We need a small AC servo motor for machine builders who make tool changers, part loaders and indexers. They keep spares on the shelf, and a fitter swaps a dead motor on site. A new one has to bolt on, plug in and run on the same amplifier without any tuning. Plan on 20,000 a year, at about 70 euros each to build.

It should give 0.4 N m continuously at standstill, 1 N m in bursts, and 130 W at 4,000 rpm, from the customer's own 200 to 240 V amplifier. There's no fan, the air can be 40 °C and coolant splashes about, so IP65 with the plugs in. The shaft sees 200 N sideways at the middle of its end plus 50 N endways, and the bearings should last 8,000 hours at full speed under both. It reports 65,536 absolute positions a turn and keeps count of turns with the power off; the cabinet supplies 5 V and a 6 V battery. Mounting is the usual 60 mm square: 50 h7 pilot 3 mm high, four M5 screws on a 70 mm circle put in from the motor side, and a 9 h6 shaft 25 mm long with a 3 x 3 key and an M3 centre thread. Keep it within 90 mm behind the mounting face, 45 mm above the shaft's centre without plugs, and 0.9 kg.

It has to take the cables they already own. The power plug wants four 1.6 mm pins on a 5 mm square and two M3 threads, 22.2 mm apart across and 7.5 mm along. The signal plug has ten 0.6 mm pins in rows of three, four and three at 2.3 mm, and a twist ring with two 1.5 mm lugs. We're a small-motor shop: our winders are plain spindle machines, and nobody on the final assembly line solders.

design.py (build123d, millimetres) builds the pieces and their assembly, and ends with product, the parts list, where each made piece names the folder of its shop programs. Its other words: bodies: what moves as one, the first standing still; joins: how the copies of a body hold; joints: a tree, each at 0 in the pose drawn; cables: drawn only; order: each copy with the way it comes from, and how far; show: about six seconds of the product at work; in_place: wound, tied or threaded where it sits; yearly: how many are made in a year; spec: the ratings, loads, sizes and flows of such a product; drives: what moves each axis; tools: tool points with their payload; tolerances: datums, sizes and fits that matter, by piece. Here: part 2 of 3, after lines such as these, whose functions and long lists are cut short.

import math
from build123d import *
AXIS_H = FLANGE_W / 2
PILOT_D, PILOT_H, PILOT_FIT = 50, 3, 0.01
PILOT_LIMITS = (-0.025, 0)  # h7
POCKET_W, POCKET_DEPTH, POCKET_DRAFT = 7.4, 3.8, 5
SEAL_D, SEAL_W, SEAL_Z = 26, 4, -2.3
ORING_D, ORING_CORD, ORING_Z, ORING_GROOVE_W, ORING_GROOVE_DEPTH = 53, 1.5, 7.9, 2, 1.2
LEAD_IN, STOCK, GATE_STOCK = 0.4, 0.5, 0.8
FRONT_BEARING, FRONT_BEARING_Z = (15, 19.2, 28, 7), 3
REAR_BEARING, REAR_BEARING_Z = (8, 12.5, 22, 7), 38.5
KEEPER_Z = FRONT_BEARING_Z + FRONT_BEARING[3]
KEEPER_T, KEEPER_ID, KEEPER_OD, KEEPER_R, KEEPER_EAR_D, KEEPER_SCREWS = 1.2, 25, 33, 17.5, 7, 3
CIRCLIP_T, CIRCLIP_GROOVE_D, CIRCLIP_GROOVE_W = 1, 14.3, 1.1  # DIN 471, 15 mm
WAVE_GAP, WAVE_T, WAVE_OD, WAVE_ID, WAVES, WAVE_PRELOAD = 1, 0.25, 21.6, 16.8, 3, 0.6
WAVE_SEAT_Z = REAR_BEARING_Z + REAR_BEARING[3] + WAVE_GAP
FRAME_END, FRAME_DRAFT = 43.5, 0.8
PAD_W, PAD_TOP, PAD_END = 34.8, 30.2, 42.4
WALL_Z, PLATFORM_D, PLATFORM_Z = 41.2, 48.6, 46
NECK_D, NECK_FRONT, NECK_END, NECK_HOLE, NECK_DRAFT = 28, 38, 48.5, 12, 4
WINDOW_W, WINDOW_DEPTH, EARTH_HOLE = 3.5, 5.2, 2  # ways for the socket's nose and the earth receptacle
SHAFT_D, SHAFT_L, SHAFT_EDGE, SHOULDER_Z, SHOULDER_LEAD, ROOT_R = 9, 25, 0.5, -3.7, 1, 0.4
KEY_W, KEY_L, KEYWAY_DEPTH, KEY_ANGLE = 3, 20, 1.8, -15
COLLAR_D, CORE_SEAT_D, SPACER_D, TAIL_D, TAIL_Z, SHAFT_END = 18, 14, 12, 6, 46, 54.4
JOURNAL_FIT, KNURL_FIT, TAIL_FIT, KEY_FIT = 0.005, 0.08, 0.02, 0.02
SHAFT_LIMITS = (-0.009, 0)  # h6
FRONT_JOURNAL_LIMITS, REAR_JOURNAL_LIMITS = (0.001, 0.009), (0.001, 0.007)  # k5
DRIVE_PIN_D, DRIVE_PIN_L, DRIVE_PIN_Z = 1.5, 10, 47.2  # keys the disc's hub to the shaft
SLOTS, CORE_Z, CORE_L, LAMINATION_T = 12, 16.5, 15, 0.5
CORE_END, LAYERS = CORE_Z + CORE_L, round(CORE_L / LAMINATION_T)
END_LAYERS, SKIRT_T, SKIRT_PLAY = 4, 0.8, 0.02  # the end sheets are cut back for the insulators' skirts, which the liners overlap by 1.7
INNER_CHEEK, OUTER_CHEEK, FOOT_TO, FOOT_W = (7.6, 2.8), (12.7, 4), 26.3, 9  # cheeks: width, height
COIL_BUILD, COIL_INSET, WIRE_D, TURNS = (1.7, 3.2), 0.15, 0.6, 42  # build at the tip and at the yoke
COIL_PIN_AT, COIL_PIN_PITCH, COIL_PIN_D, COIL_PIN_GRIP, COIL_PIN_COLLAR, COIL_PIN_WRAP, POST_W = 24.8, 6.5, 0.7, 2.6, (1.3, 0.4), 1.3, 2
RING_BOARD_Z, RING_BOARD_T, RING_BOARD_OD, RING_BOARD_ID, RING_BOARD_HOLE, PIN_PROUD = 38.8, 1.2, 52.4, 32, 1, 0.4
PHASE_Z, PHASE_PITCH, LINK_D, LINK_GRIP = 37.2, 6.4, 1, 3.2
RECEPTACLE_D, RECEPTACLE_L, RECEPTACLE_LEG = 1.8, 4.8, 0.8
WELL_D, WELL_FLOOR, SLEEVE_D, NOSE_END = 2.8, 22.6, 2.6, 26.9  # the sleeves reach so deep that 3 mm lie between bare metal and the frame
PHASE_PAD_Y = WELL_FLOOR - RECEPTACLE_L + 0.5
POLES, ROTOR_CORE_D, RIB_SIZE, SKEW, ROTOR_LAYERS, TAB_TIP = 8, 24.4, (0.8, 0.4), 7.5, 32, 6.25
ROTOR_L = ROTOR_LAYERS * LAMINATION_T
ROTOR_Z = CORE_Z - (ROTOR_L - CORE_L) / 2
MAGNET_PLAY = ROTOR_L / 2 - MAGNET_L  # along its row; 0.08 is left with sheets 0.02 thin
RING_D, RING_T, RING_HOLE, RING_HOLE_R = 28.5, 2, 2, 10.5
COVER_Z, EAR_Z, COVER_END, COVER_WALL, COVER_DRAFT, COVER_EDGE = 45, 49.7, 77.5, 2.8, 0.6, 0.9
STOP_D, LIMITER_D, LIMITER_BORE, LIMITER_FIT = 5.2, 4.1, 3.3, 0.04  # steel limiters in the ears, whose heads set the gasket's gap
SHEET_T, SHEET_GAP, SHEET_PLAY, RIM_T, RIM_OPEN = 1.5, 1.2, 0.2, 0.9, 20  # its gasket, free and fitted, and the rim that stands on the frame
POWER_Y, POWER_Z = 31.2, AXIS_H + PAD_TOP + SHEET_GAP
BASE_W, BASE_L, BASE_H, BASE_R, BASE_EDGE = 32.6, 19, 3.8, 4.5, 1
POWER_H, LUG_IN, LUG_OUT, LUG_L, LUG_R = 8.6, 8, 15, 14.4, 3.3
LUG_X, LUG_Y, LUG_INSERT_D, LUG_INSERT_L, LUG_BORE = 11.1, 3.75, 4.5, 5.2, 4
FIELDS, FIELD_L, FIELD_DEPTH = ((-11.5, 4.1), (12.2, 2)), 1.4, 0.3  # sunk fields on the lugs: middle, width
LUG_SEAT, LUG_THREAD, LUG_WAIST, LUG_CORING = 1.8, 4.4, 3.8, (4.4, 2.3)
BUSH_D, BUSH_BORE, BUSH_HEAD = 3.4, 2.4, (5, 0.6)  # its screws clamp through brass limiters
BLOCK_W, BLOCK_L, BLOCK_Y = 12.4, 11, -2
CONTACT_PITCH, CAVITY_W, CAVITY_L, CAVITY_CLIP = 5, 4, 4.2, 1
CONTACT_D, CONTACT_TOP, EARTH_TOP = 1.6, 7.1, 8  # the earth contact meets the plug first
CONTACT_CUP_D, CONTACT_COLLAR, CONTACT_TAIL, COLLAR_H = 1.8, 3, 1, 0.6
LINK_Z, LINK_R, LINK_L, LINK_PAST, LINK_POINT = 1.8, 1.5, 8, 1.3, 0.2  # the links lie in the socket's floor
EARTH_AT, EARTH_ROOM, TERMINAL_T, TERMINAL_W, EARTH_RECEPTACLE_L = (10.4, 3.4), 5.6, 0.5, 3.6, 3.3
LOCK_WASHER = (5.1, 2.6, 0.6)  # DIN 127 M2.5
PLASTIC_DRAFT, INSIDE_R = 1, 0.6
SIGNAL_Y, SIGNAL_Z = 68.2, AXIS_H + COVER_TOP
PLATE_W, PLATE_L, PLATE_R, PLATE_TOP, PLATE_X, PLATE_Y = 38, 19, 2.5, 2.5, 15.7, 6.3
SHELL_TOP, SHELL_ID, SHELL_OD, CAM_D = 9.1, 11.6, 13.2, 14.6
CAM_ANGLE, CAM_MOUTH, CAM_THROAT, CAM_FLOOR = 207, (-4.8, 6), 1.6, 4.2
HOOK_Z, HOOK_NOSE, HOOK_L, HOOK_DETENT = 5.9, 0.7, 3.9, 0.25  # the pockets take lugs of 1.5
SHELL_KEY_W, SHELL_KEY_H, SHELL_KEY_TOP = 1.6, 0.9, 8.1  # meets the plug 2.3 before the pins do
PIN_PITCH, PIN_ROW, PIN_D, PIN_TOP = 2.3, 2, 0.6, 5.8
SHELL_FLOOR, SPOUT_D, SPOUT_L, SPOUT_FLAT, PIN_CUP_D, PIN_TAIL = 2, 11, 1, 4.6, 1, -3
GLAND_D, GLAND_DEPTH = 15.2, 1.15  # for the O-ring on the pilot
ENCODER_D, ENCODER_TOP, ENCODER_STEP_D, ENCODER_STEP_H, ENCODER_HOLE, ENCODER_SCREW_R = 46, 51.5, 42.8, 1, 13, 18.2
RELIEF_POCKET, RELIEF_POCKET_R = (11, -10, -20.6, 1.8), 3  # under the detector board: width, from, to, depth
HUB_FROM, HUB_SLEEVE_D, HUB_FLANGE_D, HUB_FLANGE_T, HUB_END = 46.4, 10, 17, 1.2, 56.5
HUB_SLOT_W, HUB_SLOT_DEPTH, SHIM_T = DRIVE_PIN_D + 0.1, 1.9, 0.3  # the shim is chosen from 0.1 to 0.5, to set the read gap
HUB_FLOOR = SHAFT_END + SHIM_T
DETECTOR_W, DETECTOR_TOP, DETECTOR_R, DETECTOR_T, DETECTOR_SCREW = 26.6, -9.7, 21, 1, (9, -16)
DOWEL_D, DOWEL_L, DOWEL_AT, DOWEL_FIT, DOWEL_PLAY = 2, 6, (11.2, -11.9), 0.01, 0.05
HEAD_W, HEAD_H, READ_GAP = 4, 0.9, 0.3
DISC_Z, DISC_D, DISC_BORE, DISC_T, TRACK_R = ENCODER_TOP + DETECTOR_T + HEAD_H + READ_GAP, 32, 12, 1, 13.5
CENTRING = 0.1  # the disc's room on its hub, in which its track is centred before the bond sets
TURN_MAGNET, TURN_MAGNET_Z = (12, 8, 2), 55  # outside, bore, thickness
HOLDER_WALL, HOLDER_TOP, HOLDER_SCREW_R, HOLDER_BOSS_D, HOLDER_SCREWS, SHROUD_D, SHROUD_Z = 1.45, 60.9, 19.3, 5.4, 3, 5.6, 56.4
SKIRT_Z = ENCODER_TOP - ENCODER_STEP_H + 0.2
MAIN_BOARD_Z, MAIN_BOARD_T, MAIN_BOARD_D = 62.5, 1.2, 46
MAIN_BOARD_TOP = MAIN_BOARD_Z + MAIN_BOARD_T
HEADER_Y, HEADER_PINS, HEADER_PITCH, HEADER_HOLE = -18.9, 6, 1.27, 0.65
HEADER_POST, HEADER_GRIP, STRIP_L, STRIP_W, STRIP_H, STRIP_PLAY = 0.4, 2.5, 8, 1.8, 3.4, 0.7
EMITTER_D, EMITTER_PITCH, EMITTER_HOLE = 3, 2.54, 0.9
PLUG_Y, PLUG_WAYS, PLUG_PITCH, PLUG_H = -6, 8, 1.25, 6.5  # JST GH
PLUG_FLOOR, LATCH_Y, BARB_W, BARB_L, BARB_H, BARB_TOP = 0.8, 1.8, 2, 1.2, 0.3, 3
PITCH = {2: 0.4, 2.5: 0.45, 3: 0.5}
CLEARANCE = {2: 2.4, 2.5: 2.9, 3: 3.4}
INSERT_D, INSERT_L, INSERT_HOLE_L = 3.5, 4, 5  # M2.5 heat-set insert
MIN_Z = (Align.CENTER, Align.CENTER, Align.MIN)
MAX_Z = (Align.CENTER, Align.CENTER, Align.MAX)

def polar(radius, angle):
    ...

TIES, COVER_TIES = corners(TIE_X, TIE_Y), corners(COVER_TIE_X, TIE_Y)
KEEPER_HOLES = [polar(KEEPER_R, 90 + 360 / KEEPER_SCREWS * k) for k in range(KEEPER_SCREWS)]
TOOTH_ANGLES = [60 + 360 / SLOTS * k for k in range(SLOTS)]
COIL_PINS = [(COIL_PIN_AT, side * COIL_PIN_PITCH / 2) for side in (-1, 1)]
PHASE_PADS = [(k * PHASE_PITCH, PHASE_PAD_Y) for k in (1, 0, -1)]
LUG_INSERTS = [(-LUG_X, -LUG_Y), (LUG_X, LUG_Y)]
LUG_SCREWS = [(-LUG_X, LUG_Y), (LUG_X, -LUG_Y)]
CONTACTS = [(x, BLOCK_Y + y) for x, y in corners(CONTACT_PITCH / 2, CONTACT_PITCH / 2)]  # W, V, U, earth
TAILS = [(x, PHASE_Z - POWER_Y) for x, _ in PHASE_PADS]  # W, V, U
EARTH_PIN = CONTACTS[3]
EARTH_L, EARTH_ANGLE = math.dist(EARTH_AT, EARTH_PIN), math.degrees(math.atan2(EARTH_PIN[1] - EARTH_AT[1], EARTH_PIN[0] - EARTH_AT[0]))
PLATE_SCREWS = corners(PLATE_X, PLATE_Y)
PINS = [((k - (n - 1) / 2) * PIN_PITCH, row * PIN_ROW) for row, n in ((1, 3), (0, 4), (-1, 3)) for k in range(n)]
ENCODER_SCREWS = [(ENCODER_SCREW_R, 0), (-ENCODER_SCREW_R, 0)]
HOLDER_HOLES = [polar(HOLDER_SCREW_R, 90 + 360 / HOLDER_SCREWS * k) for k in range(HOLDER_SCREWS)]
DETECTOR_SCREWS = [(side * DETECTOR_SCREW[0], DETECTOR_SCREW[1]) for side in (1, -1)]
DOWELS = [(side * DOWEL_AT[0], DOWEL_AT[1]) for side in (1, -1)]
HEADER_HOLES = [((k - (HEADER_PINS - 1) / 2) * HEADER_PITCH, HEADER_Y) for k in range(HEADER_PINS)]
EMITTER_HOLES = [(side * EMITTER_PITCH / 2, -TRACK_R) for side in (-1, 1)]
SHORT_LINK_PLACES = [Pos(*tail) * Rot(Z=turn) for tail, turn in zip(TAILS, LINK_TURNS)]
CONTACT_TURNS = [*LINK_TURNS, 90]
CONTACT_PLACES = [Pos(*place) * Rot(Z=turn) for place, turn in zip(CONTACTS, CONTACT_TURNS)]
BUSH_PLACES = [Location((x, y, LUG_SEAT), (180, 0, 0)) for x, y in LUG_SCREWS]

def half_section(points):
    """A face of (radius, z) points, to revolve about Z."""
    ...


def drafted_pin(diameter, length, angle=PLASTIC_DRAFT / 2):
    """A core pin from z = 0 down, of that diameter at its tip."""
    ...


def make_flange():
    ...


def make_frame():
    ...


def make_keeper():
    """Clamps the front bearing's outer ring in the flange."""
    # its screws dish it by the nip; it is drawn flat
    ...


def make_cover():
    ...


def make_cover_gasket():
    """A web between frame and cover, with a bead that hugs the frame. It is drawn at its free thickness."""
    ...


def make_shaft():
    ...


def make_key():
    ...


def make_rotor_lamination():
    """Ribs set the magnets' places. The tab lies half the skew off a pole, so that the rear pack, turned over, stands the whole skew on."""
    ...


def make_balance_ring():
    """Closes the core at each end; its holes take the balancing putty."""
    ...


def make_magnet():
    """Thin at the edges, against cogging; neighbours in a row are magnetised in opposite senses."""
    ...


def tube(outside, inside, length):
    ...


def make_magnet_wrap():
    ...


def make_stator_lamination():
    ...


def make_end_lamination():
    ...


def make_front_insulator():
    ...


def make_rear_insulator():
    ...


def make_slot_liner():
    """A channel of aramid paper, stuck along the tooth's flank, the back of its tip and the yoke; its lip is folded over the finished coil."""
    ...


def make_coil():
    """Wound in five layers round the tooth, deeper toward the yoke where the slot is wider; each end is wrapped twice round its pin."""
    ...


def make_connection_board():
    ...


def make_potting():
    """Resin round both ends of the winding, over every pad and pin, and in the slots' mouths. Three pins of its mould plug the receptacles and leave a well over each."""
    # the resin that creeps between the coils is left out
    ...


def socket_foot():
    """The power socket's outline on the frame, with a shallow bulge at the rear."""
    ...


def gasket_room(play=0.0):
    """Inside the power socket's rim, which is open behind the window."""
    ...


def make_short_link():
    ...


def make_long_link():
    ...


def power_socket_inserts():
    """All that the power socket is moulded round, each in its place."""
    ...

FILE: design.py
def make_power_socket():
    """It stands on the frame by its rim and two limiters. Outside the cavities, no live metal is bare but the three tips that enter the stator."""
    nose, sleeves = PAD_TOP + SHEET_GAP - NOSE_END, NOSE_END - WELL_FLOOR - 0.2
    with BuildPart() as socket:
        extrude(socket_foot().moved(Pos(Z=-SHEET_GAP)), BASE_H + SHEET_GAP, taper=PLASTIC_DRAFT)
        fillet(socket.edges().group_by(Axis.Z)[-1], BASE_EDGE)
        with BuildSketch(Plane.XY.offset(BASE_H)):
            RectangleRounded(2 * LUG_OUT, LUG_L, LUG_R)
            Rectangle(2 * LUG_IN, BASE_L, mode=Mode.SUBTRACT)
            with Locations((0, BLOCK_Y)):
                RectangleRounded(BLOCK_W, BLOCK_L, 0.4)
        extrude(amount=POWER_H - BASE_H, taper=PLASTIC_DRAFT / 2)
        with BuildSketch(Plane.XY.offset(POWER_H)):
            for x, width in FIELDS:
                with Locations((x, 0)):
                    Rectangle(width, FIELD_L)
        extrude(amount=-FIELD_DEPTH, mode=Mode.SUBTRACT)
        # four cavities; the clipped corners of the front two key the plug
        with BuildSketch(Plane.XY.offset(POWER_H)) as cavities:
            with Locations(*CONTACTS):
                Rectangle(CAVITY_W, CAVITY_L)
            chamfer(cavities.vertices().group_by(Axis.Y)[0], CAVITY_CLIP)
        extrude(amount=BASE_H - POWER_H, taper=PLASTIC_DRAFT / 2, mode=Mode.SUBTRACT)
        # room for the gasket and the earth screw's head, and a coring under the other insert
        extrude(gasket_room(), -SHEET_GAP, mode=Mode.SUBTRACT)
        for place, diameter in ((EARTH_AT, EARTH_ROOM), (LUG_INSERTS[0], LUG_CORING[0])):
            with Locations(Location((*place, 0), (180, 0, 0))):
                add(drafted_pin(diameter, LUG_CORING[1], PLASTIC_DRAFT), mode=Mode.SUBTRACT)
        # the nose, which fits the frame's window one way only, and its three sleeves
        with BuildSketch():
            with Locations(TAILS[1]):
                SlotCenterToCenter(2 * PHASE_PITCH, WINDOW_W - 2 * SHEET_PLAY)
        extrude(amount=-nose, taper=PLASTIC_DRAFT)
        with Locations(*[(x, y, -nose) for x, y in TAILS]):
            add(drafted_pin(SLEEVE_D, sleeves))
        chamfer(socket.edges().group_by(Axis.Z)[0], 0.3)
        with Locations(*[(x, y, POWER_H) for x, y in LUG_INSERTS]):
            add(lug_insert_outside(), mode=Mode.SUBTRACT)
        with Locations(*[(x, y, POWER_H) for x, y in LUG_SCREWS]):
            add(drafted_pin(LUG_BORE, POWER_H - LUG_SEAT), mode=Mode.SUBTRACT)
            Hole(BUSH_D / 2)
        for insert in power_socket_inserts():
            add(insert, mode=Mode.SUBTRACT)
    return socket.part


def earth_outline(play=0.0):
    """The earth terminal, from its screw along X to its receptacle."""
    with BuildSketch() as sketch:
        Circle(LOCK_WASHER[0] / 2 + play)
        with Locations((EARTH_L / 2, 0)):
            SlotCenterToCenter(EARTH_L, TERMINAL_W + 2 * play)
    return sketch.sketch


def make_earth_terminal():
    """Lies on bare metal of the frame under a screw of its own; its receptacle clocks it in the frame."""
    with BuildPart() as terminal:
        with BuildSketch() as plate:
            add(earth_outline())
            fillet([v for v in plate.vertices() if 0 < v.X < LOCK_WASHER[0] / 2], 1)
            Circle(2.7 / 2, mode=Mode.SUBTRACT)
            with Locations((EARTH_L, 0)):
                Circle(RECEPTACLE_D / 2 + 0.05, mode=Mode.SUBTRACT)
        extrude(amount=TERMINAL_T)
    return terminal.part


def make_power_gasket():
    """Open over the window and the earth terminal, and closed round both screws."""
    front, rear = EARTH_PIN[1] - TERMINAL_W / 2 - SHEET_PLAY, TAILS[1][1]
    with BuildPart() as gasket:
        with BuildSketch():
            add(socket_foot())
            add(gasket_room(SHEET_PLAY), mode=Mode.INTERSECT)
            with Locations(TAILS[1]):
                SlotCenterToCenter(2 * PHASE_PITCH, WINDOW_W, mode=Mode.SUBTRACT)
            with Locations((0, (front + rear) / 2)):
                RectangleRounded(2 * PHASE_PITCH + 1, rear - front, 1, mode=Mode.SUBTRACT)
            with Locations(Location(EARTH_AT, EARTH_ANGLE)):
                add(earth_outline(SHEET_PLAY), mode=Mode.SUBTRACT)
            with Locations(*LUG_SCREWS):
                Circle(BUSH_D / 2 + 0.1, mode=Mode.SUBTRACT)
        extrude(amount=SHEET_T)
    return gasket.part


def hook_outline():
    """The pocket under a hook, seen along X. Its roof rises past the nose, so that a pull seats the lug and cannot turn it out."""
    throat = polar(CAM_D / 2, CAM_ANGLE)[1]
    nose, end, roof = throat + CAM_THROAT, throat + CAM_THROAT / 2 + HOOK_L, HOOK_Z + HOOK_DETENT
    with BuildSketch(Plane.YZ) as sketch:
        Polygon((throat, CAM_FLOOR), (end, CAM_FLOOR), (end, roof), (nose + 2 * HOOK_DETENT, roof), (nose, HOOK_Z), (throat, HOOK_Z), align=None)
    return sketch.sketch


def make_signal_socket():
    with BuildPart() as socket:
        with BuildSketch(Plane.XY.offset(PLATE_TOP)):
            Circle(CAM_D / 2)
        extrude(amount=SHELL_TOP - PLATE_TOP, taper=PLASTIC_DRAFT / 2)
        # two funnels in the shell's thick outer layer lead the lugs of the plug's lock ring under two hooks
        with BuildPart(mode=Mode.PRIVATE) as bayonet:
            with BuildSketch(Plane.YZ.rotated((0, 0, CAM_ANGLE))):
                Polygon((CAM_MOUTH[0], SHELL_TOP), (-CAM_THROAT / 2 - 0.1, HOOK_Z + HOOK_NOSE), (-CAM_THROAT / 2, CAM_FLOOR), (CAM_THROAT / 2, CAM_FLOOR),
                        (CAM_MOUTH[1], SHELL_TOP), align=None)
            extrude(amount=CAM_D, dir=(*polar(1, CAM_ANGLE), 0))
            extrude(hook_outline(), CAM_D, dir=(-1, 0, 0))
            with Locations((0, 0, PLATE_TOP)):
                Cone(SHELL_OD / 2 + 0.05, SHELL_OD / 2 - 0.02, SHELL_TOP - PLATE_TOP, align=MIN_Z, mode=Mode.SUBTRACT)
        with PolarLocations(0, 2):
            add(bayonet.part, mode=Mode.SUBTRACT)
        with BuildSketch():
            RectangleRounded(PLATE_W, PLATE_L, PLATE_R)
        extrude(amount=PLATE_TOP, taper=PLASTIC_DRAFT)
        Cylinder(GLAND_D / 2, GLAND_DEPTH, align=MIN_Z, mode=Mode.SUBTRACT)
        with Locations((0, 0, GLAND_DEPTH)):  # the pilot
            add(drafted_pin(SPOUT_D - 0.05, GLAND_DEPTH + SPOUT_L, PLASTIC_DRAFT))
        with Locations((0, 0, SHELL_TOP)):
            add(drafted_pin(SHELL_ID - 0.1, SHELL_TOP - SHELL_FLOOR), mode=Mode.SUBTRACT)
        # the plug's key with its lead-in, and the flat that keys the pilot in the cover
        with BuildSketch(Plane.XY.offset(SHELL_FLOOR)):
            with Locations((0, SHELL_KEY_H - SHELL_ID / 2)):
                Rectangle(SHELL_KEY_W, SHELL_KEY_H + 0.4, align=(Align.CENTER, Align.MAX))
        extrude(amount=SHELL_KEY_TOP - SHELL_FLOOR, taper=PLASTIC_DRAFT / 2)
        chamfer(socket.edges().filter_by(GeomType.LINE).filter_by_position(Axis.Z, SHELL_KEY_TOP - 0.01, SHELL_KEY_TOP + 0.01).filter_by(Axis.X), LEAD_IN)
        with Locations((0, -SPOUT_FLAT, 0)):
            Box(SPOUT_D, 2, SPOUT_L, align=(Align.CENTER, Align.MAX, Align.MAX), mode=Mode.SUBTRACT)
        with Locations(*PLATE_SCREWS):
            Hole(CLEARANCE[2.5] / 2)
        with Locations(*PINS):
            add(make_signal_pin(), mode=Mode.SUBTRACT)
    return socket.part


# ---------------------------------------------------------------- encoder

def encoder_base_outside():
    """(radius, z) from the top face, over the holder's pilot, to the underside."""
    rim, step, ledge = ENCODER_D / 2, ENCODER_STEP_D / 2, ENCODER_TOP - ENCODER_STEP_H
    return [(step - LEAD_IN, ENCODER_TOP), (step, ENCODER_TOP - LEAD_IN), (step, ledge), (rim, ledge), (rim, PLATFORM_Z + LEAD_IN), (rim - LEAD_IN, PLATFORM_Z)]


def encoder_base_bore():
    """The recess that centres the base on the frame's neck, and the hub's way."""
    recess = NECK_END + 0.2
    return [(NECK_D / 2 + LEAD_IN, PLATFORM_Z), (NECK_D / 2, PLATFORM_Z + LEAD_IN), (NECK_D / 2, recess), (ENCODER_HOLE / 2, recess), (ENCODER_HOLE / 2, ENCODER_TOP)]


def make_encoder_base():
    width, start, end, depth = RELIEF_POCKET
    with BuildPart() as base:
        revolve(half_section(encoder_base_outside() + encoder_base_bore()), Axis.Z)
        with BuildSketch(Plane.XY.offset(ENCODER_TOP)):
            with Locations((0, (start + end) / 2)):
                RectangleRounded(width, start - end, RELIEF_POCKET_R)
        extrude(amount=-depth, mode=Mode.SUBTRACT)
        for spots, diameter in ((ENCODER_SCREWS, CLEARANCE[3]), (HOLDER_HOLES, 2.5), (DETECTOR_SCREWS, 2), (DOWELS, DOWEL_D)):
            with Locations(*[(x, y, ENCODER_TOP) for x, y in spots]):
                Hole(diameter / 2)
    return base.part


def hub_outside():
    """(radius, z) from the screw's face, over the seats of the turn magnet and the disc, to the sleeve's end."""
    nose, pilot, flange, sleeve = TURN_MAGNET[1] / 2 - 0.04, DISC_BORE / 2 - CENTRING, HUB_FLANGE_D / 2, HUB_SLEEVE_D / 2
    return [(nose - LEAD_IN, HUB_END), (nose, HUB_END - LEAD_IN), (nose, TURN_MAGNET_Z), (pilot - LEAD_IN, TURN_MAGNET_Z), (pilot, TURN_MAGNET_Z - LEAD_IN),
            (pilot, DISC_Z), (flange, DISC_Z), (flange, DISC_Z - HUB_FLANGE_T), (sleeve, DISC_Z - HUB_FLANGE_T), (sleeve, HUB_FROM + LEAD_IN), (sleeve - LEAD_IN, HUB_FROM)]


def hub_bore():
    bore, hole = TAIL_D / 2, CLEARANCE[3] / 2
    return [(bore + LEAD_IN, HUB_FROM), (bore, HUB_FROM + LEAD_IN), (bore, HUB_FLOOR), (hole, HUB_FLOOR), (hole, HUB_END)]


def make_disc_hub():
    with BuildPart() as hub:
        revolve(half_section(hub_outside() + hub_bore()), Axis.Z)
        with Locations((0, 0, HUB_FROM)):
            Box(HUB_FLANGE_D, HUB_SLOT_W, HUB_SLOT_DEPTH, align=MIN_Z, mode=Mode.SUBTRACT)
    return hub.part


def make_code_disc():
    with BuildPart() as disc:
        Cylinder(DISC_D / 2, DISC_T, align=MIN_Z)
        chamfer(disc.edges().filter_by(GeomType.CIRCLE), 0.1)
        Hole(DISC_BORE / 2)
    return disc.part


def detector_outline():
    with BuildSketch() as sketch:
        Circle(DETECTOR_R)
        with Locations((0, DETECTOR_TOP)):
            Rectangle(DETECTOR_W, DETECTOR_R, align=(Align.CENTER, Align.MAX), mode=Mode.INTERSECT)
    return sketch.sketch


def make_detector_board():
    with BuildPart() as board:
        extrude(detector_outline(), DETECTOR_T)
        with Locations(*DETECTOR_SCREWS):
            Hole(2.2 / 2)
        with Locations(*DOWELS):
            Hole((DOWEL_D + DOWEL_PLAY) / 2)
        with Locations(*HEADER_HOLES):
            Hole(HEADER_HOLE / 2)
    return board.part


def make_emitter_holder():
    """A dust cap over the disc that carries the emitter and the main board."""
    rim, roof = ENCODER_D / 2, HOLDER_TOP - HOLDER_WALL
    with BuildPart() as holder:
        with BuildSketch(Plane.XY.offset(SKIRT_Z)):
            Circle(rim)
        extrude(amount=HOLDER_TOP - SKIRT_Z, taper=PLASTIC_DRAFT)
        fillet(holder.edges().group_by(Axis.Z)[-1], 0.6)
        with BuildSketch(Plane.XY.offset(SKIRT_Z)):
            Circle(rim - HOLDER_WALL)
        extrude(amount=roof - SKIRT_Z, taper=PLASTIC_DRAFT, mode=Mode.SUBTRACT)
        fillet(holder.faces().filter_by(Plane.XY).sort_by_distance((0, 0, roof))[0].edges(), INSIDE_R)
        with Locations(*[(x, y, HOLDER_TOP) for x, y in HOLDER_HOLES]):
            add(drafted_pin(HOLDER_BOSS_D, HOLDER_TOP - ENCODER_TOP))
            Cone(HOLDER_BOSS_D / 2, HOLDER_BOSS_D / 2 - 0.05, MAIN_BOARD_Z - HOLDER_TOP, align=MIN_Z)
        with Locations((0, -TRACK_R, roof)):
            add(drafted_pin(SHROUD_D, roof - SHROUD_Z, PLASTIC_DRAFT))
        with Locations(*[(x, y, MAIN_BOARD_Z) for x, y in HOLDER_HOLES]):
            add(drafted_pin(CLEARANCE[2.5] - 0.1, MAIN_BOARD_Z - ENCODER_TOP), mode=Mode.SUBTRACT)
        with Locations((0, -TRACK_R, HOLDER_TOP)):
            add(drafted_pin(EMITTER_D + 0.2, HOLDER_TOP - SHROUD_Z), mode=Mode.SUBTRACT)
        with BuildSketch(Plane.XY.offset(HOLDER_TOP)):
            with Locations((0, HEADER_Y)):
                RectangleRounded(STRIP_L + STRIP_PLAY, STRIP_W + STRIP_PLAY, 0.5)
        extrude(amount=-HOLDER_WALL, taper=PLASTIC_DRAFT, mode=Mode.SUBTRACT)
    return holder.part


def make_main_board():
    with BuildPart() as board:
        Cylinder(MAIN_BOARD_D / 2, MAIN_BOARD_T, align=MIN_Z)
        for spots, diameter in ((HOLDER_HOLES, 2.7), (HEADER_HOLES, HEADER_HOLE), (EMITTER_HOLES, EMITTER_HOLE)):
            with Locations(*spots):
                Hole(diameter / 2)
    return board.part


# ---------------------------------------------------------------- bought parts

CAP_HEAD = {2: (3.8, 2, 1.5), 3: (5.5, 3, 2.5)}  # ISO 4762: diameter, height, key
PAN_HEAD = {2: (4, 1.6), 2.5: (5, 2.1)}  # ISO 7045: diameter, height
BUTTON_HEAD = {2.5: (4.7, 1.4, 1.5), 3: (5.7, 1.65, 2)}  # ISO 7380: diameter, height, key


def shank(thread, length):
    tip = 0.12 * thread
    return half_section([(0, 0), (thread / 2, 0), (thread / 2, tip - length), (thread / 2 - tip, -length), (0, -length)])


def cap_screw(thread, length):
    diameter, height, key = CAP_HEAD[thread]
    with BuildPart() as screw:
        Cylinder(diameter / 2, height, align=MIN_Z)
        chamfer(screw.edges().group_by(Axis.Z)[-1], height / 10)
        revolve(shank(thread, length), Axis.Z)
        with BuildSketch(Plane.XY.offset(height)):
            RegularPolygon(key / 2, 6, major_radius=False)
        extrude(amount=-0.55 * height, mode=Mode.SUBTRACT)
    return screw.part


def pan_screw(thread, length):
    diameter, height = PAN_HEAD[thread]
    with BuildPart() as screw:
        Cylinder(diameter / 2, height, align=MIN_Z)
        fillet(screw.edges().group_by(Axis.Z)[-1], 0.5 * height)
        revolve(shank(thread, length), Axis.Z)
        for plane in (Plane.XZ, Plane.YZ):
            with BuildSketch(plane):
                Polygon((-0.3 * diameter, height), (-0.1 * diameter, 0.4 * height), (0.1 * diameter, 0.4 * height), (0.3 * diameter, height), align=None)
            extrude(amount=0.07 * diameter, both=True, mode=Mode.SUBTRACT)
    return screw.part


def button_screw(thread, length):
    diameter, height, key = BUTTON_HEAD[thread]
    with BuildPart() as screw:
        revolve(half_section([(0, 0), (diameter / 2, 0), (diameter / 2, 0.2), (0.38 * diameter, 0.65 * height), (0.22 * diameter, height), (0, height)]), Axis.Z)
        revolve(shank(thread, length), Axis.Z)
        with BuildSketch(Plane.XY.offset(height)):
            RegularPolygon(key / 2, 6, major_radius=False)
        extrude(amount=-0.6 * height, mode=Mode.SUBTRACT)
    return screw.part


def ball_track(bore, outside, play=0.0):
    """Radius of the balls' circle, and of a ball."""
    return (bore + outside) / 4, 0.14 * (outside - bore) + play


def inner_ring(bore, shoulder, outside, width):
    with BuildPart() as ring:
        add(tube(shoulder, bore, width))
        chamfer(ring.edges().filter_by(GeomType.CIRCLE).group_by(SortBy.RADIUS)[0], 0.3)
        with Locations((0, 0, width / 2)):
            Torus(*ball_track(bore, outside, 0.02), mode=Mode.SUBTRACT)
    return ring.part


def outer_ring(bore, shoulder, outside, width):
    """With its shields; the balls are drawn as one ring."""
    with BuildPart() as ring:
        add(tube(outside, shoulder + 0.1, width))
        chamfer(ring.edges().filter_by(GeomType.CIRCLE).group_by(SortBy.RADIUS)[-1], 0.3)
        with Locations((0, 0, width / 2)):
            Torus(*ball_track(bore, outside))
    return ring.part


def make_shaft_seal():
    """A rubber-covered case with a dust lip outside and a sealing lip inside."""
    lip, case = FRONT_BEARING[0] / 2, SEAL_D / 2 + 0.1
    with BuildPart() as seal:
        revolve(half_section([(lip - 0.05, 0), (lip + 1.1, 0), (lip + 1.5, 0.7), (lip + 2.2, 0.7), (lip + 2.6, 0), (case - 1.7, 0), (case - 1.5, 0.3), (case - 1.1, 0.3),
                              (case - 0.9, 0), (case - 0.3, 0), (case, 0.3), (case, SEAL_W - 0.5), (case - 0.3, SEAL_W), (case - 1.3, SEAL_W), (case - 1.3, 1.8),
                              (lip + 1.8, 1.8), (lip + 1.6, 3.5), (lip + 0.6, 3.5), (lip - 0.15, 2.7), (lip + 0.6, 1.2)]), Axis.Z)
    return seal.part


def make_circlip():
    """DIN 471 for a 15 shaft."""
    bore = CIRCLIP_GROOVE_D / 2
    with BuildPart() as clip:
        with BuildSketch():
            with Locations((0, -0.5)):
                Circle(bore + 1.7)
            with Locations((0, bore + 1.4)):
                RectangleRounded(7.4, 4.2, 1.6)
            Circle(bore, mode=Mode.SUBTRACT)
            Rectangle(1.2, 2 * bore, align=(Align.CENTER, Align.MIN), mode=Mode.SUBTRACT)
            with Locations((2.1, bore + 1.7), (-2.1, bore + 1.7)):
                Circle(0.85, mode=Mode.SUBTRACT)
        extrude(amount=CIRCLIP_T)
    return clip.part


def make_drive_pin():
    """ISO 8752 slotted spring pin."""
    with BuildPart() as pin:
        Cylinder(DRIVE_PIN_D / 2 + 0.01, DRIVE_PIN_L)
        chamfer(pin.edges().filter_by(GeomType.CIRCLE), 0.15)
        Hole(DRIVE_PIN_D / 2 - 0.3)
        Box(DRIVE_PIN_D, 0.15, DRIVE_PIN_L, align=(Align.MIN, Align.CENTER, Align.CENTER), mode=Mode.SUBTRACT)
    return pin.part


def make_wave_washer():
    """Three waves of 47 N a millimetre, drawn at its free height."""
    rise, steps = (WAVE_GAP + WAVE_PRELOAD - WAVE_T) / 2, 8 * WAVES
    with BuildPart() as washer:
        with BuildLine() as rims:
            for diameter in (WAVE_ID, WAVE_OD):
                Spline(*[(*polar(diameter / 2, 360 * k / steps), (WAVE_GAP - WAVE_T) / 2 + rise * math.cos(2 * math.pi * WAVES * k / steps)) for k in range(steps)], periodic=True)
        add(Solid.extrude(Face.make_surface_from_curves(*rims.edges()), (0, 0, WAVE_T)))
    return washer.part


def oring(bore):
    with BuildPart() as ring:
        Torus((bore + ORING_CORD) / 2, ORING_CORD / 2)
    return ring.part


def make_cover_insert():
    with BuildPart() as bush:
        Cylinder(INSERT_D / 2, INSERT_L, align=MAX_Z)
        Hole(2.5 / 2)
    return bush.part


def lug_insert_outside():
    """Its waist keys it in the plastic."""
    with BuildPart() as bush:
        Cylinder(LUG_INSERT_D / 2, LUG_INSERT_L, align=MAX_Z)
        with Locations((0, 0, -LUG_INSERT_L / 2 - 0.5)):
            add(tube(LUG_INSERT_D + 1, LUG_WAIST, 1), mode=Mode.SUBTRACT)
    return bush.part


def make_lug_insert():
    with BuildPart() as bush:
        add(lug_insert_outside())
        Hole(3 / 2, LUG_THREAD)
    return bush.part


def limiter(diameter, bore, length, head):
    """A headed compression limiter; the head stands on z = 0."""
    with BuildPart() as bush:
        Cylinder(diameter / 2, length, align=MIN_Z)
        chamfer(bush.edges().group_by(Axis.Z)[-1], 0.1)
        Cylinder(head[0] / 2, head[1], align=MIN_Z)
        Hole(bore / 2)
    return bush.part


def make_cover_limiter():
    return limiter(LIMITER_D + LIMITER_FIT, LIMITER_BORE, EAR_Z - FRAME_END, (STOP_D, COVER_Z - FRAME_END))


def make_socket_limiter():
    return limiter(BUSH_D, BUSH_BORE, LUG_SEAT + SHEET_GAP, BUSH_HEAD)


def contact(pin_d, top, cup_d, collar_z, tail):
    """A round-nosed pin with its tail, and a collar that anchors and seals it in the socket's floor."""
    with BuildPart() as pin:
        with Locations((0, 0, collar_z)):
            Cylinder(pin_d / 2, top - collar_z, align=MIN_Z)
            Cylinder(max(pin_d, cup_d) / 2 + COLLAR_H / 3, COLLAR_H)
            Cylinder(cup_d / 2, collar_z - tail, align=MAX_Z)
        fillet(pin.edges().group_by(Axis.Z)[-1], 0.4 * pin_d)
    return pin.part


def make_power_contact():
    """Its eye is crimped on a link."""
    with BuildPart() as pin:
        add(contact(CONTACT_D, CONTACT_TOP, CONTACT_CUP_D, CONTACT_COLLAR, CONTACT_TAIL))
        with Locations(Location((0, 0, LINK_Z), (90, 0, 0))):
            Hole(LINK_D / 2)
    return pin.part


def make_earth_contact():
    with BuildPart() as pin:
        add(contact(CONTACT_D, EARTH_TOP, LINK_D, CONTACT_COLLAR, -LINK_GRIP - 0.2))
        chamfer(pin.edges().group_by(Axis.Z)[0], LINK_POINT)
    return pin.part


def make_signal_pin():
    return contact(PIN_D, PIN_TOP, PIN_CUP_D, (SHELL_FLOOR - SPOUT_L) / 2, PIN_TAIL)


def make_coil_pin():
    """Stands in the rear insulator, with a collar for the board to lie on and a point that finds its hole."""
    board = RING_BOARD_Z - CORE_END
    with BuildPart() as pin:
        with Locations((0, 0, OUTER_CHEEK[1] - COIL_PIN_GRIP)):
            Cylinder(COIL_PIN_D / 2, board + RING_BOARD_T + PIN_PROUD - OUTER_CHEEK[1] + COIL_PIN_GRIP, align=MIN_Z)
        chamfer(pin.edges().group_by(Axis.Z)[-1], 0.25)
        with Locations((0, 0, board)):
            Cylinder(COIL_PIN_COLLAR[0] / 2, COIL_PIN_COLLAR[1], align=MAX_Z)
    return pin.part


def phase_receptacle_outside():
    """Its mouth is at the origin and looks along Y; the leg stands in the connection board."""
    board = RING_BOARD_Z - PHASE_Z
    with BuildPart() as receptacle:
        Cylinder(RECEPTACLE_D / 2, RECEPTACLE_L, rotation=(90, 0, 0), align=MIN_Z)
        with Locations((0, PHASE_PAD_Y - WELL_FLOOR, 0)):
            Box(RECEPTACLE_D - 0.4, RECEPTACLE_LEG, board, align=MIN_Z)
            Cylinder(RECEPTACLE_LEG / 2 - 0.05, board + RING_BOARD_T + PIN_PROUD, align=MIN_Z)
    return receptacle.part


def make_phase_receptacle():
    # the spring fingers in both kinds of receptacle are drawn as a plain bore
    with BuildPart() as receptacle:
        add(phase_receptacle_outside())
        with Locations(Location((0, 0, 0), (-90, 0, 0))):
            CounterSinkHole(LINK_D / 2, RECEPTACLE_D / 2 - 0.1, LINK_GRIP + 0.4, 90)
    return receptacle.part


def make_earth_receptacle():
    """Hangs by its flange in the earth terminal."""
    flange = 0.4
    with BuildPart() as receptacle:
        Cylinder(RECEPTACLE_D / 2 + 0.3, flange, align=MIN_Z)
        Cylinder(RECEPTACLE_D / 2, EARTH_RECEPTACLE_L - flange, align=MAX_Z)
        with Locations((0, 0, flange)):
            CounterSinkHole(LINK_D / 2, RECEPTACLE_D / 2 - 0.1, None, 90)
    return receptacle.part


def make_dowel():
    """ISO 2338 m6, in a hole reamed H7."""
    with BuildPart() as pin:
        Cylinder((DOWEL_D + DOWEL_FIT) / 2, DOWEL_L, align=MIN_Z)
        chamfer(pin.edges().filter_by(GeomType.CIRCLE), 0.2)
    return pin.part

def make_read_head():
    """Its reticle faces the disc."""
    with BuildPart() as head:
        Box(HEAD_W, HEAD_W, HEAD_H, align=MIN_Z)
    return head.part


def make_emitter():
    """3 mm infrared lamp."""
    with BuildPart() as lamp:
        Cylinder(EMITTER_D / 2, 5.15, align=MIN_Z)
        fillet(lamp.edges().group_by(Axis.Z)[-1], 1.4)
        Cylinder(1.9, 1, align=MIN_Z)
        with GridLocations(EMITTER_PITCH, 0, 2, 1):
            Box(0.5, 0.5, 4, align=MAX_Z)
    return lamp.part


def make_pin_header():
    """Stands on the detector board; the main board plugs onto it."""
    foot, tip = -DETECTOR_T - 0.8, MAIN_BOARD_Z - STRIP_H + HEADER_GRIP - ENCODER_TOP - DETECTOR_T
    with BuildPart() as header:
        Box(HEADER_PINS * HEADER_PITCH, 2.1, 1, align=MIN_Z)
        with Locations(*[(x, 0, foot) for x, _ in HEADER_HOLES]):
            Box(HEADER_POST, HEADER_POST, tip - foot, align=MIN_Z)
    return header.part


def make_socket_strip():
    """Hangs under the main board."""
    with BuildPart() as strip:
        Box(STRIP_L, STRIP_W, STRIP_H, align=MAX_Z)
        with Locations(*[(x, 0) for x, _ in HEADER_HOLES]):
            Box(HEADER_POST, 0.2, MAIN_BOARD_T + 1, align=MIN_Z)
        with Locations(*[(x, 0, -STRIP_H) for x, _ in HEADER_HOLES]):
            Box(HEADER_POST, HEADER_POST, HEADER_GRIP + 0.5, align=MIN_Z, mode=Mode.SUBTRACT)
    return strip.part


def plug_outline():
    """JST GH, with the latch's rib that keys it."""
    with BuildSketch() as sketch:
        Rectangle((PLUG_WAYS + 1) * PLUG_PITCH, 2.4)
        Rectangle(5, LATCH_Y, align=(Align.CENTER, Align.MAX))
    return sketch.sketch


def make_board_socket():
    """With a window for the plug's barb."""
    with BuildPart() as socket:
        Box((PLUG_WAYS - 1) * PLUG_PITCH + 4.5, 4.25, 4.05, align=MIN_Z)
        extrude(plug_outline().moved(Pos(Z=PLUG_FLOOR)), 4, mode=Mode.SUBTRACT)
        with Locations((0, -LATCH_Y, BARB_TOP)):
            Box(BARB_W + 0.2, 1, BARB_L + 0.2, align=MAX_Z, mode=Mode.SUBTRACT)
    return socket.part


def make_harness_plug():
    with BuildPart() as plug:
        extrude(plug_outline().moved(Pos(Z=PLUG_FLOOR)), PLUG_H - PLUG_FLOOR)
        with BuildSketch(Plane.YZ):
            Polygon((-LATCH_Y, BARB_TOP), (-LATCH_Y - BARB_H, BARB_TOP), (-LATCH_Y, BARB_TOP - BARB_L), align=None)
        extrude(amount=BARB_W / 2, both=True)
    return plug.part


# ---------------------------------------------------------------- places

MOTOR = Plane(origin=(0, 0, AXIS_H), x_dir=(-1, 0, 0), z_dir=(0, 1, 0)).location
POWER = Pos(0, POWER_Y, POWER_Z)
SIGNAL = Pos(0, SIGNAL_Y, SIGNAL_Z)
EARTH = POWER * Pos(*EARTH_AT, -SHEET_GAP) * Rot(Z=EARTH_ANGLE)
FLIP = Rot(X=180)
END_SHEETS, MIDDLE_SHEETS = [*range(END_LAYERS), *range(LAYERS - END_LAYERS, LAYERS)], range(END_LAYERS, LAYERS - END_LAYERS)


def at(z=0.0, x=0.0, y=0.0, turn=0.0):
    """A place on the stator, z behind the mounting face."""
    return MOTOR * Pos(x, y, z) * Rot(Z=turn)


def on_rotor(z=0.0, turn=0.0):
    return at(z, turn=KEY_ANGLE + turn)


def magnet_angle(row, k):
    """From the key."""
    return (row - 0.5) * SKEW + 360 / POLES * k


if __name__ == "__main__":
    stator_lamination, rotor_lamination, balance_ring, magnet = make_stator_lamination(), make_rotor_lamination(), make_balance_ring(), make_magnet()
    front_insulator, rear_insulator, slot_liner, coil = make_front_insulator(), make_rear_insulator(), make_slot_liner(), make_coil()
    end_lamination, coil_pin, phase_receptacle, short_link = make_end_lamination(), make_coil_pin(), make_phase_receptacle(), make_short_link()
    flange_screw, cover_screw, socket_screw, keeper_screw = cap_screw(3, 8), cap_screw(3, 12), cap_screw(2, 6), button_screw(2.5, 6)
    plate_screw, base_screw, holder_screw, detector_screw = pan_screw(2.5, 6), button_screw(3, 10), pan_screw(2.5, 16), pan_screw(2, 5)
    lug_insert, cover_insert, socket_limiter, cover_limiter = make_lug_insert(), make_cover_insert(), make_socket_limiter(), make_cover_limiter()
    power_contact, signal_pin, dowel = make_power_contact(), make_signal_pin(), make_dowel()
    core_middle = CORE_Z + CORE_L / 2
    assembly = Compound(children=[
        at() * make_frame(),  # Frame-1
        at() * make_flange(),  # Flange-1
        *[at(POCKET_DEPTH, x, y) * FLIP * flange_screw for x, y in TIES],  # Flange screw
        at(ORING_Z) * oring(ORING_D),  # Flange O-ring-1
        at(SEAL_Z) * make_shaft_seal(),  # Shaft seal-1
        at(FRONT_BEARING_Z) * outer_ring(*FRONT_BEARING),  # Front bearing outer ring-1
        at(FRONT_BEARING_Z) * inner_ring(*FRONT_BEARING),  # Front bearing inner ring-1
        at(REAR_BEARING_Z) * outer_ring(*REAR_BEARING),  # Rear bearing outer ring-1
        at(REAR_BEARING_Z) * inner_ring(*REAR_BEARING),  # Rear bearing inner ring-1
        at(WAVE_SEAT_Z - WAVE_GAP) * make_wave_washer(),  # Wave washer-1
        at(KEEPER_Z) * make_keeper(),  # Keeper-1
        *[at(KEEPER_Z + KEEPER_T, x, y) * keeper_screw for x, y in KEEPER_HOLES],  # Keeper screw
        on_rotor() * make_shaft(),  # Shaft-1
        on_rotor() * make_key(),  # Key-1
        on_rotor(FRONT_BEARING_Z - CIRCLIP_T) * make_circlip(),  # Circlip-1
        *[on_rotor(z) * balance_ring for z in (ROTOR_Z - RING_T, ROTOR_Z + ROTOR_L)],  # Balance ring
        *[on_rotor(ROTOR_Z + k * LAMINATION_T) * rotor_lamination for k in range(ROTOR_LAYERS // 2)],  # Rotor lamination
        *[on_rotor(ROTOR_Z + (k + 1) * LAMINATION_T) * FLIP * rotor_lamination for k in range(ROTOR_LAYERS // 2, ROTOR_LAYERS)],  # Rotor lamination
        *[on_rotor(ROTOR_Z + (row * ROTOR_L + MAGNET_PLAY) / 2, magnet_angle(row, k)) * magnet for row in (0, 1) for k in range(POLES)],  # Magnet
        on_rotor(ROTOR_Z + MAGNET_PLAY / 2) * make_magnet_wrap(),  # Magnet wrap-1
        *[at(CORE_Z + k * LAMINATION_T, turn=a) * stator_lamination for a in TOOTH_ANGLES for k in MIDDLE_SHEETS],  # Stator lamination
        *[at(CORE_Z + k * LAMINATION_T, turn=a) * end_lamination for a in TOOTH_ANGLES for k in END_SHEETS],  # End lamination
        *[at(CORE_Z, turn=a) * FLIP * front_insulator for a in TOOTH_ANGLES],  # Front insulator
        *[at(CORE_END, turn=a) * rear_insulator for a in TOOTH_ANGLES],  # Rear insulator
        *[at(core_middle, turn=a) * Rot(X=side) * slot_liner for a in TOOTH_ANGLES for side in (0, 180)],  # Slot liner
        *[at(core_middle, turn=a) * coil for a in TOOTH_ANGLES],  # Coil
        *[at(CORE_END, turn=a) * Pos(x, y) * coil_pin for a in TOOTH_ANGLES for x, y in COIL_PINS],  # Coil pin
        at(RING_BOARD_Z) * make_connection_board(),  # Connection board-1
        *[at(PHASE_Z, x, WELL_FLOOR) * phase_receptacle for x, _ in PHASE_PADS],  # Phase receptacle
        at() * make_potting(),  # Potting-1
        POWER * Pos(Z=-(SHEET_T + SHEET_GAP) / 2) * make_power_gasket(),  # Power gasket-1
        POWER * make_power_socket(),  # Power socket-1
        *[POWER * place * power_contact for place in CONTACT_PLACES],  # Power contact
        *[POWER * place * short_link for place in SHORT_LINK_PLACES],  # Short link
        POWER * Pos(*TAILS[2]) * make_long_link(),  # Long link-1
        POWER * Pos(*EARTH_PIN) * make_earth_contact(),  # Earth contact-1
        *[POWER * place * socket_limiter for place in BUSH_PLACES],  # Socket limiter
        *[POWER * Pos(x, y, POWER_H) * lug_insert for x, y in LUG_INSERTS],  # Lug insert
        *[POWER * Pos(x, y, LUG_SEAT) * socket_screw for x, y in LUG_SCREWS],  # Socket screw
        EARTH * make_earth_terminal(),  # Earth terminal-1
        EARTH * Pos(EARTH_L, 0, TERMINAL_T) * make_earth_receptacle(),  # Earth receptacle-1
        EARTH * Pos(Z=TERMINAL_T) * tube(*LOCK_WASHER),  # Earth washer-1
        EARTH * Pos(Z=TERMINAL_T + LOCK_WASHER[2]) * pan_screw(2.5, 5),  # Earth screw-1
        at() * make_encoder_base(),  # Encoder base-1
        *[at(ENCODER_TOP, x, y) * base_screw for x, y in ENCODER_SCREWS],  # Base screw
        *[at(ENCODER_TOP + DETECTOR_T - DOWEL_L, x, y) * dowel for x, y in DOWELS],  # Detector dowel
        at(ENCODER_TOP) * make_detector_board(),  # Detector board-1
        at(ENCODER_TOP + DETECTOR_T, 0, -TRACK_R) * make_read_head(),  # Read head-1
        *[at(ENCODER_TOP + DETECTOR_T, x, y) * detector_screw for x, y in DETECTOR_SCREWS],  # Detector screw
        at(ENCODER_TOP + DETECTOR_T, 0, HEADER_Y) * make_pin_header(),  # Pin header-1
        on_rotor(DRIVE_PIN_Z) * Rot(Y=90) * make_drive_pin(),  # Drive pin-1
        on_rotor(SHAFT_END) * tube(TAIL_D - 0.1, 3.1, SHIM_T),  # Hub shim-1
        on_rotor() * make_disc_hub(),  # Disc hub-1
        on_rotor(TURN_MAGNET_Z) * tube(*TURN_MAGNET),  # Turn magnet-1
        on_rotor(DISC_Z) * make_code_disc(),  # Code disc-1
        on_rotor(HUB_END) * button_screw(3, 6),  # Hub screw-1
        at() * make_emitter_holder(),  # Emitter holder-1
        at(HOLDER_TOP + 1, 0, -TRACK_R) * FLIP * make_emitter(),  # Emitter-1
        at(MAIN_BOARD_Z) * make_main_board(),  # Main board-1
        at(MAIN_BOARD_Z, 0, HEADER_Y) * make_socket_strip(),  # Socket strip-1
        *[at(MAIN_BOARD_TOP, x, y) * holder_screw for x, y in HOLDER_HOLES],  # Holder screw
        at(MAIN_BOARD_TOP, 0, PLUG_Y) * make_board_socket(),  # Board socket-1
        at(MAIN_BOARD_TOP, 0, PLUG_Y) * make_harness_plug(),  # Harness plug-1
        at() * make_cover_gasket(),  # Cover gasket-1
        at() * make_cover(),  # Cover-1
        *[at(FRAME_END, x, y) * cover_limiter for x, y in COVER_TIES],  # Cover limiter
        *[at(EAR_Z, x, y) * cover_screw for x, y in COVER_TIES],  # Cover screw
        *[SIGNAL * Pos(x, y) * cover_insert for x, y in PLATE_SCREWS],  # Cover insert
        SIGNAL * Pos(Z=GLAND_DEPTH / 2) * oring(SPOUT_D),  # Signal O-ring-1
        SIGNAL * make_signal_socket(),  # Signal socket-1
        *[SIGNAL * Pos(x, y) * signal_pin for x, y in PINS],  # Signal pin
        *[SIGNAL * Pos(x, y, PLATE_TOP) * plate_screw for x, y in PLATE_SCREWS],  # Plate screw
    ])


# ---------------------------------------------------------------- the product

FRONT, REAR, UP, DOWN = [0, -1, 0], [0, 1, 0], [0, 0, 1], [0, 0, -1]
SIGNAL_WIRE_D, WIRE_BEND, LOOP_X = 0.8, 3, 7.4
WIRE_COLOURS = ("green", "yellow", "black", "black", "red", "red", "blue", "white")  # shield, battery, 0 V, 5 V, the pair


def copies(name, count):
    return [f"{name}-{k + 1}" for k in range(count)]


def outward(angle):
    """The radial direction at that angle about the motor's axis."""
    x, y = polar(1, angle)
    return [-x, 0, y]


def put(names, way=None, travel=20):
    return {"put": [names] if isinstance(names, str) else names, **({"from": way, "travel": travel} if way else {})}


def stack(segment):
    """A segment's sheets, from front to rear."""
    ends = [f"End lamination-{segment * len(END_SHEETS) + k + 1}" for k in range(len(END_SHEETS))]
    middle = [f"Stator lamination-{segment * len(MIDDLE_SHEETS) + k + 1}" for k in range(len(MIDDLE_SHEETS))]
    return ends[:END_LAYERS] + middle + ends[END_LAYERS:]


def stacking(sheets):
    return [put(sheets[0]), *[put(name, REAR, 5) for name in sheets[1:]]]


def coil_pins(segment):
    return [f"Coil pin-{2 * segment + k}" for k in (1, 2)]


def segment_steps(k):
    return [*stacking(stack(k)), put(f"Front insulator-{k + 1}", FRONT, 5), put(f"Rear insulator-{k + 1}", REAR, 5), put(coil_pins(k), REAR, 5),
            put(f"Slot liner-{2 * k + 1}", outward(TOOTH_ANGLES[k] + 90), 8), put(f"Slot liner-{2 * k + 2}", outward(TOOTH_ANGLES[k] - 90), 8),
            {"put": [f"Coil-{k + 1}"], "in_place": "wound"}]


def signal_wire(way, pin, colour):
    """From the plug on the main board to a pin of the signal socket, by a loop that lets the cover come off before it is unplugged."""
    x, top, height = (way - (PLUG_WAYS - 1) / 2) * PLUG_PITCH, MAIN_BOARD_TOP + PLUG_H, AXIS_H + PLUG_Y
    behind, turn, radius = top + WIRE_BEND, height - WIRE_BEND, LOOP_X - x
    points = [([x, top, height], REAR), ([x, behind, turn], DOWN), ([LOOP_X, behind, turn - radius], [1, 0, 0]), ([LOOP_X + radius, behind, turn], UP),
              ([LOOP_X + radius, behind, AXIS_H], UP), ([pin[0], SIGNAL_Y + pin[1], SIGNAL_Z + PIN_TAIL], UP)]
    return {"d": SIGNAL_WIRE_D, "finish": f"{colour} plastic", "through": [["frame", *point] for point in points]}


def made(folder, material, finish, **more):
    return {"folder": folder, "material": material, "finish": finish, **more}


def bought(name, material, finish, grams, **more):
    return {"bought": name, "material": material, "finish": finish, "grams": grams, **more}


def screw(name, finish="blackened steel"):
    return {"bought": name, "finish": finish}


def toleranced(nominal, offset, z, limits):
    """A diameter at z that is drawn offset from its nominal size, and held to that size's ISO 286 limits."""
    return {"at": [0, (nominal + offset) / 2, z], "size": [round(limit - offset, 3) for limit in limits]}


ROTOR_STACK, MAGNETS = copies("Rotor lamination", ROTOR_LAYERS), copies("Magnet", 2 * POLES)
PACKS = [ROTOR_STACK[:ROTOR_LAYERS // 2], ROTOR_STACK[ROTOR_LAYERS // 2:]]
PHASE_PATHS = list(zip(copies("Power contact", 3), [*copies("Short link", 2), "Long link-1"], CONTACT_TURNS))  # contact, its link, the way of its eye
LOOSE_INSERTS = ["Earth contact-1", *copies("Lug insert", 2), *copies("Socket limiter", 2)]
FRONT_RINGS, REAR_RINGS = [[f"{end} bearing {ring} ring-1" for ring in ("inner", "outer")] for end in ("Front", "Rear")]
JOURNALS = [toleranced(FRONT_BEARING[0], JOURNAL_FIT, FRONT_BEARING_Z + FRONT_BEARING[3] / 2, FRONT_JOURNAL_LIMITS),
            toleranced(REAR_BEARING[0], JOURNAL_FIT, REAR_BEARING_Z + REAR_BEARING[3] / 2, REAR_JOURNAL_LIMITS)]

product = {
    "name": "AC servo motor, 60 mm flange, 0.4 N m",
    "yearly": 20000,
    "pieces": {
        "Frame": made("frame", "aluminium A380", "black paint"),
        "Flange": made("flange", "aluminium A380", "aluminium"),
        "Keeper": made("keeper", "stainless spring steel 301", "stainless steel"),
        "Shaft": made("shaft", "alloy steel 42CrMo4", "steel"),
        "Rotor lamination": made("rotor_lamination", "electrical steel M400-50A", "steel"),
        "Balance ring": made("balance_ring", "brass C260", "brass"),
        "Stator lamination": made("stator_lamination", "electrical steel M400-50A", "steel"),
        "End lamination": made("end_lamination", "electrical steel M400-50A", "steel"),
        "Front insulator": made("front_insulator", "PBT-GF30 V0", "white plastic"),
        "Rear insulator": made("rear_insulator", "PBT-GF30 V0", "white plastic"),
        "Connection board": made("connection_board", "FR4", "green plastic"),
        "Power socket": made("power_socket", "PBT-GF30 V0", "#2e3234 plastic"),
        "Short link": made("short_link", "brass C260", "silver"),
        "Long link": made("long_link", "brass C260", "silver"),
        "Earth terminal": made("earth_terminal", "brass C260", "tin"),
        "Power gasket": made("power_gasket", "rubber NBR", "black rubber"),
        "Cover": made("cover", "PBT-GF30 V0", "#c8283c plastic"),
        "Cover gasket": made("cover_gasket", "rubber NBR", "black rubber"),
        "Signal socket": made("signal_socket", "PBT-GF30 V0", "black plastic"),
        "Encoder base": made("encoder_base", "free-cutting steel 11SMnPb30", "nickel"),  # grows with heat as the shaft does, and holds the small threads
        "Disc hub": made("disc_hub", "stainless steel 303", "stainless steel"),
        "Emitter holder": made("emitter_holder", "PBT-GF30 V0", "black plastic"),
        "Detector board": made("detector_board", "FR4", "green plastic"),
        "Main board": made("main_board", "FR4", "green plastic"),
        # both bearings have clearance C3, of which the k5 journals take up a part
        "Front bearing inner ring": {"bought": "BEARING 6902"},
        "Front bearing outer ring": {"bought": "BEARING 6902"},
        "Rear bearing inner ring": {"bought": "BEARING 608"},
        "Rear bearing outer ring": {"bought": "BEARING 608"},
        "Wave washer": bought("wave spring washer 16.8 x 21.6 x 0.25, 1.6 high, 28 N at 1 mm", "spring steel", "blackened steel", 0.3, flexible=True),
        "Circlip": bought("circlip DIN 471 15x1", "spring steel", "blackened steel", 0.7, flexible=True),
        "Shaft seal": bought("radial shaft seal 15x26x4 with dust lip, NBR", "rubber NBR", "black rubber", 3),
        "Flange O-ring": {"bought": "ORING 53x1.5", "material": "rubber NBR"},
        "Signal O-ring": {"bought": "ORING 11x1.5", "material": "rubber NBR"},
        "Key": bought("parallel key DIN 6885 AB 3x3x20", "steel C45", "blackened steel", 1.4),
        "Drive pin": bought("spring pin ISO 8752 1.5x10", "spring steel", "blackened steel", 0.09),
        "Magnet": bought("arc magnet NdFeB N45SH 9x7.6x2.25, nickel plated", "NdFeB", "nickel", 0.93),
        "Magnet wrap": bought("glass fibre banding tape 0.2 mm, epoxy impregnated", "glass fibre", "clear", 0.5),
        "Slot liner": bought("aramid slot insulation 0.25 mm, creased, class F", "aramid paper", "#e6dcb4 plastic", 0.05),
        "Coil": bought(f"enamelled copper wire {WIRE_D} mm, class F, {TURNS} turns", "copper", "copper", 5.3),
        "Potting": bought("silica-filled epoxy potting resin, class F, 1.9 g/cm3", "epoxy resin", "dark grey plastic", 24.9),
        "Coil pin": bought("bobbin terminal pin 0.7 mm, knurled, with collar", "brass", "tin", 0.03),
        "Phase receptacle": bought("right-angle pin receptacle for 1 mm pins, six-finger spring, 11 A", "brass", "silver", 0.09),
        "Earth receptacle": bought("flanged pin receptacle for 1 mm pins, six-finger spring, 11 A", "brass", "silver", 0.05),
        "Power contact": bought("pin contact 1.6 mm, crimp eye, 13 A 250 V", "brass", "tin", 0.11),
        "Earth contact": bought("leading pin contact 1.6 mm, 1 mm tail, 13 A 250 V", "brass", "tin", 0.13),
        "Signal pin": bought("pin contact 0.6 mm, solder cup, 3 A", "brass", "gold", 0.05),
        "Earth washer": bought("spring lock washer DIN 127 2.5", "spring steel", "zinc steel", 0.07),  # drawn flat and closed
        "Lug insert": bought("knurled blind mould-in insert M3, 4.5 x 5.2", "brass", "brass", 0.4,
                             threads=[{"male": False, "d": 3, "pitch": PITCH[3], "from": [0, 0, 0], "to": [0, 0, -LUG_THREAD]}]),
        "Cover insert": {"bought": "INSERT M2.5x4"},
        "Socket limiter": bought("headed mould-in compression limiter M2, 3.4 x 3", "brass", "brass", 0.17),
        "Cover limiter": bought("headed knurled compression limiter M3, 4.1 x 6.2", "steel", "zinc steel", 0.33),
        "Detector dowel": {"bought": "ISO2338 2x6"},
        "Hub shim": bought("shim ring DIN 988 3x6x0.3", "steel", "steel", 0.05),
        "Read head": bought("opto encoder array, 16 bit, 4 x 4 optoQFN, 1024-line chrome reticle on its glass lid", "epoxy resin", "black plastic", 0.04),
        "Turn magnet": bought("ring magnet NdFeB N35SH 12x8x2, magnetised across its diameter", "NdFeB", "nickel", 0.95),
        "Code disc": bought("glass code disc 32 x 12 x 1, chrome pattern, 16 bit absolute", "glass", "clear", 1.7),
        "Emitter": bought("infrared point-source emitter with collimating lens, 850 nm, 3 mm, 20 mA", "epoxy resin", "clear", 0.15),
        "Pin header": bought("stacking pin header 1x6, 1.27 mm pitch", "brass", "gold", 0.15),
        "Socket strip": bought("female socket strip 1x6, 1.27 mm pitch, 3.4 high", "PA6", "black plastic", 0.1),
        "Board socket": bought("connector JST BM08B-GHS-TBT", "PA6", "white plastic", 0.3),
        "Harness plug": bought("plug JST GHR-08V-S", "PA6", "white plastic", 0.2),
        # all screws but the earth screw go in with medium-strength thread locker; the cover's take 0.8 N m, the power socket's 0.3
        "Flange screw": screw("ISO4762 M3x8"),
        "Cover screw": screw("ISO4762 M3x12"),
        "Socket screw": screw("ISO4762 M2x6"),
        "Plate screw": screw("ISO7045 M2.5x6"),
        "Keeper screw": screw("ISO7380 M2.5x6"),
        "Earth screw": screw("ISO7045 M2.5x5", "zinc steel"),
        "Base screw": screw("ISO7380 M3x10", "zinc steel"),  # a low head, over which the disc's rim runs
        "Hub screw": screw("ISO7380 M3x6", "zinc steel"),
        "Holder screw": screw("ISO7045 M2.5x16", "zinc steel"),
        "Detector screw": screw("ISO7045 M2x5", "zinc steel"),
    },
    "tolerances": {
        "Flange": {"features": [toleranced(PILOT_D, -PILOT_FIT, -PILOT_H / 2, PILOT_LIMITS)]},
        "Shaft": {"datums": [JOURNALS[0]["at"]], "features": [*JOURNALS, toleranced(SHAFT_D, -JOURNAL_FIT, -SHAFT_L / 2, SHAFT_LIMITS)]},
    },
    "bodies": {
        "frame": ["Frame-1"],
        "rotor": ["Shaft-1", "Key-1", "Circlip-1", FRONT_RINGS[0], REAR_RINGS[0], *copies("Balance ring", 2), *ROTOR_STACK, *MAGNETS,
                  "Magnet wrap-1", "Drive pin-1", "Hub shim-1", "Disc hub-1", "Code disc-1", "Turn magnet-1", "Hub screw-1"],
    },
    "joints": [{"name": "shaft", "type": "hinge", "on": "frame", "moves": "rotor", "at": [0, 0, AXIS_H], "axis": FRONT}],
    # 168 turns and 0.5 ohm a phase; with the magnets at 90 C it gives 0.4 N m at 3.7 A and 1 N m at 10 A
    "drives": [{"joint": "shaft", "by": ["Coil-1", "Magnet-1"], "rated": 0.4, "peak": 1.0, "speed": 24000, "brake": False}],
    "tools": [{"on": "Shaft-1", "at": [0, -SHAFT_L / 2, AXIS_H], "payload_kg": 20}],
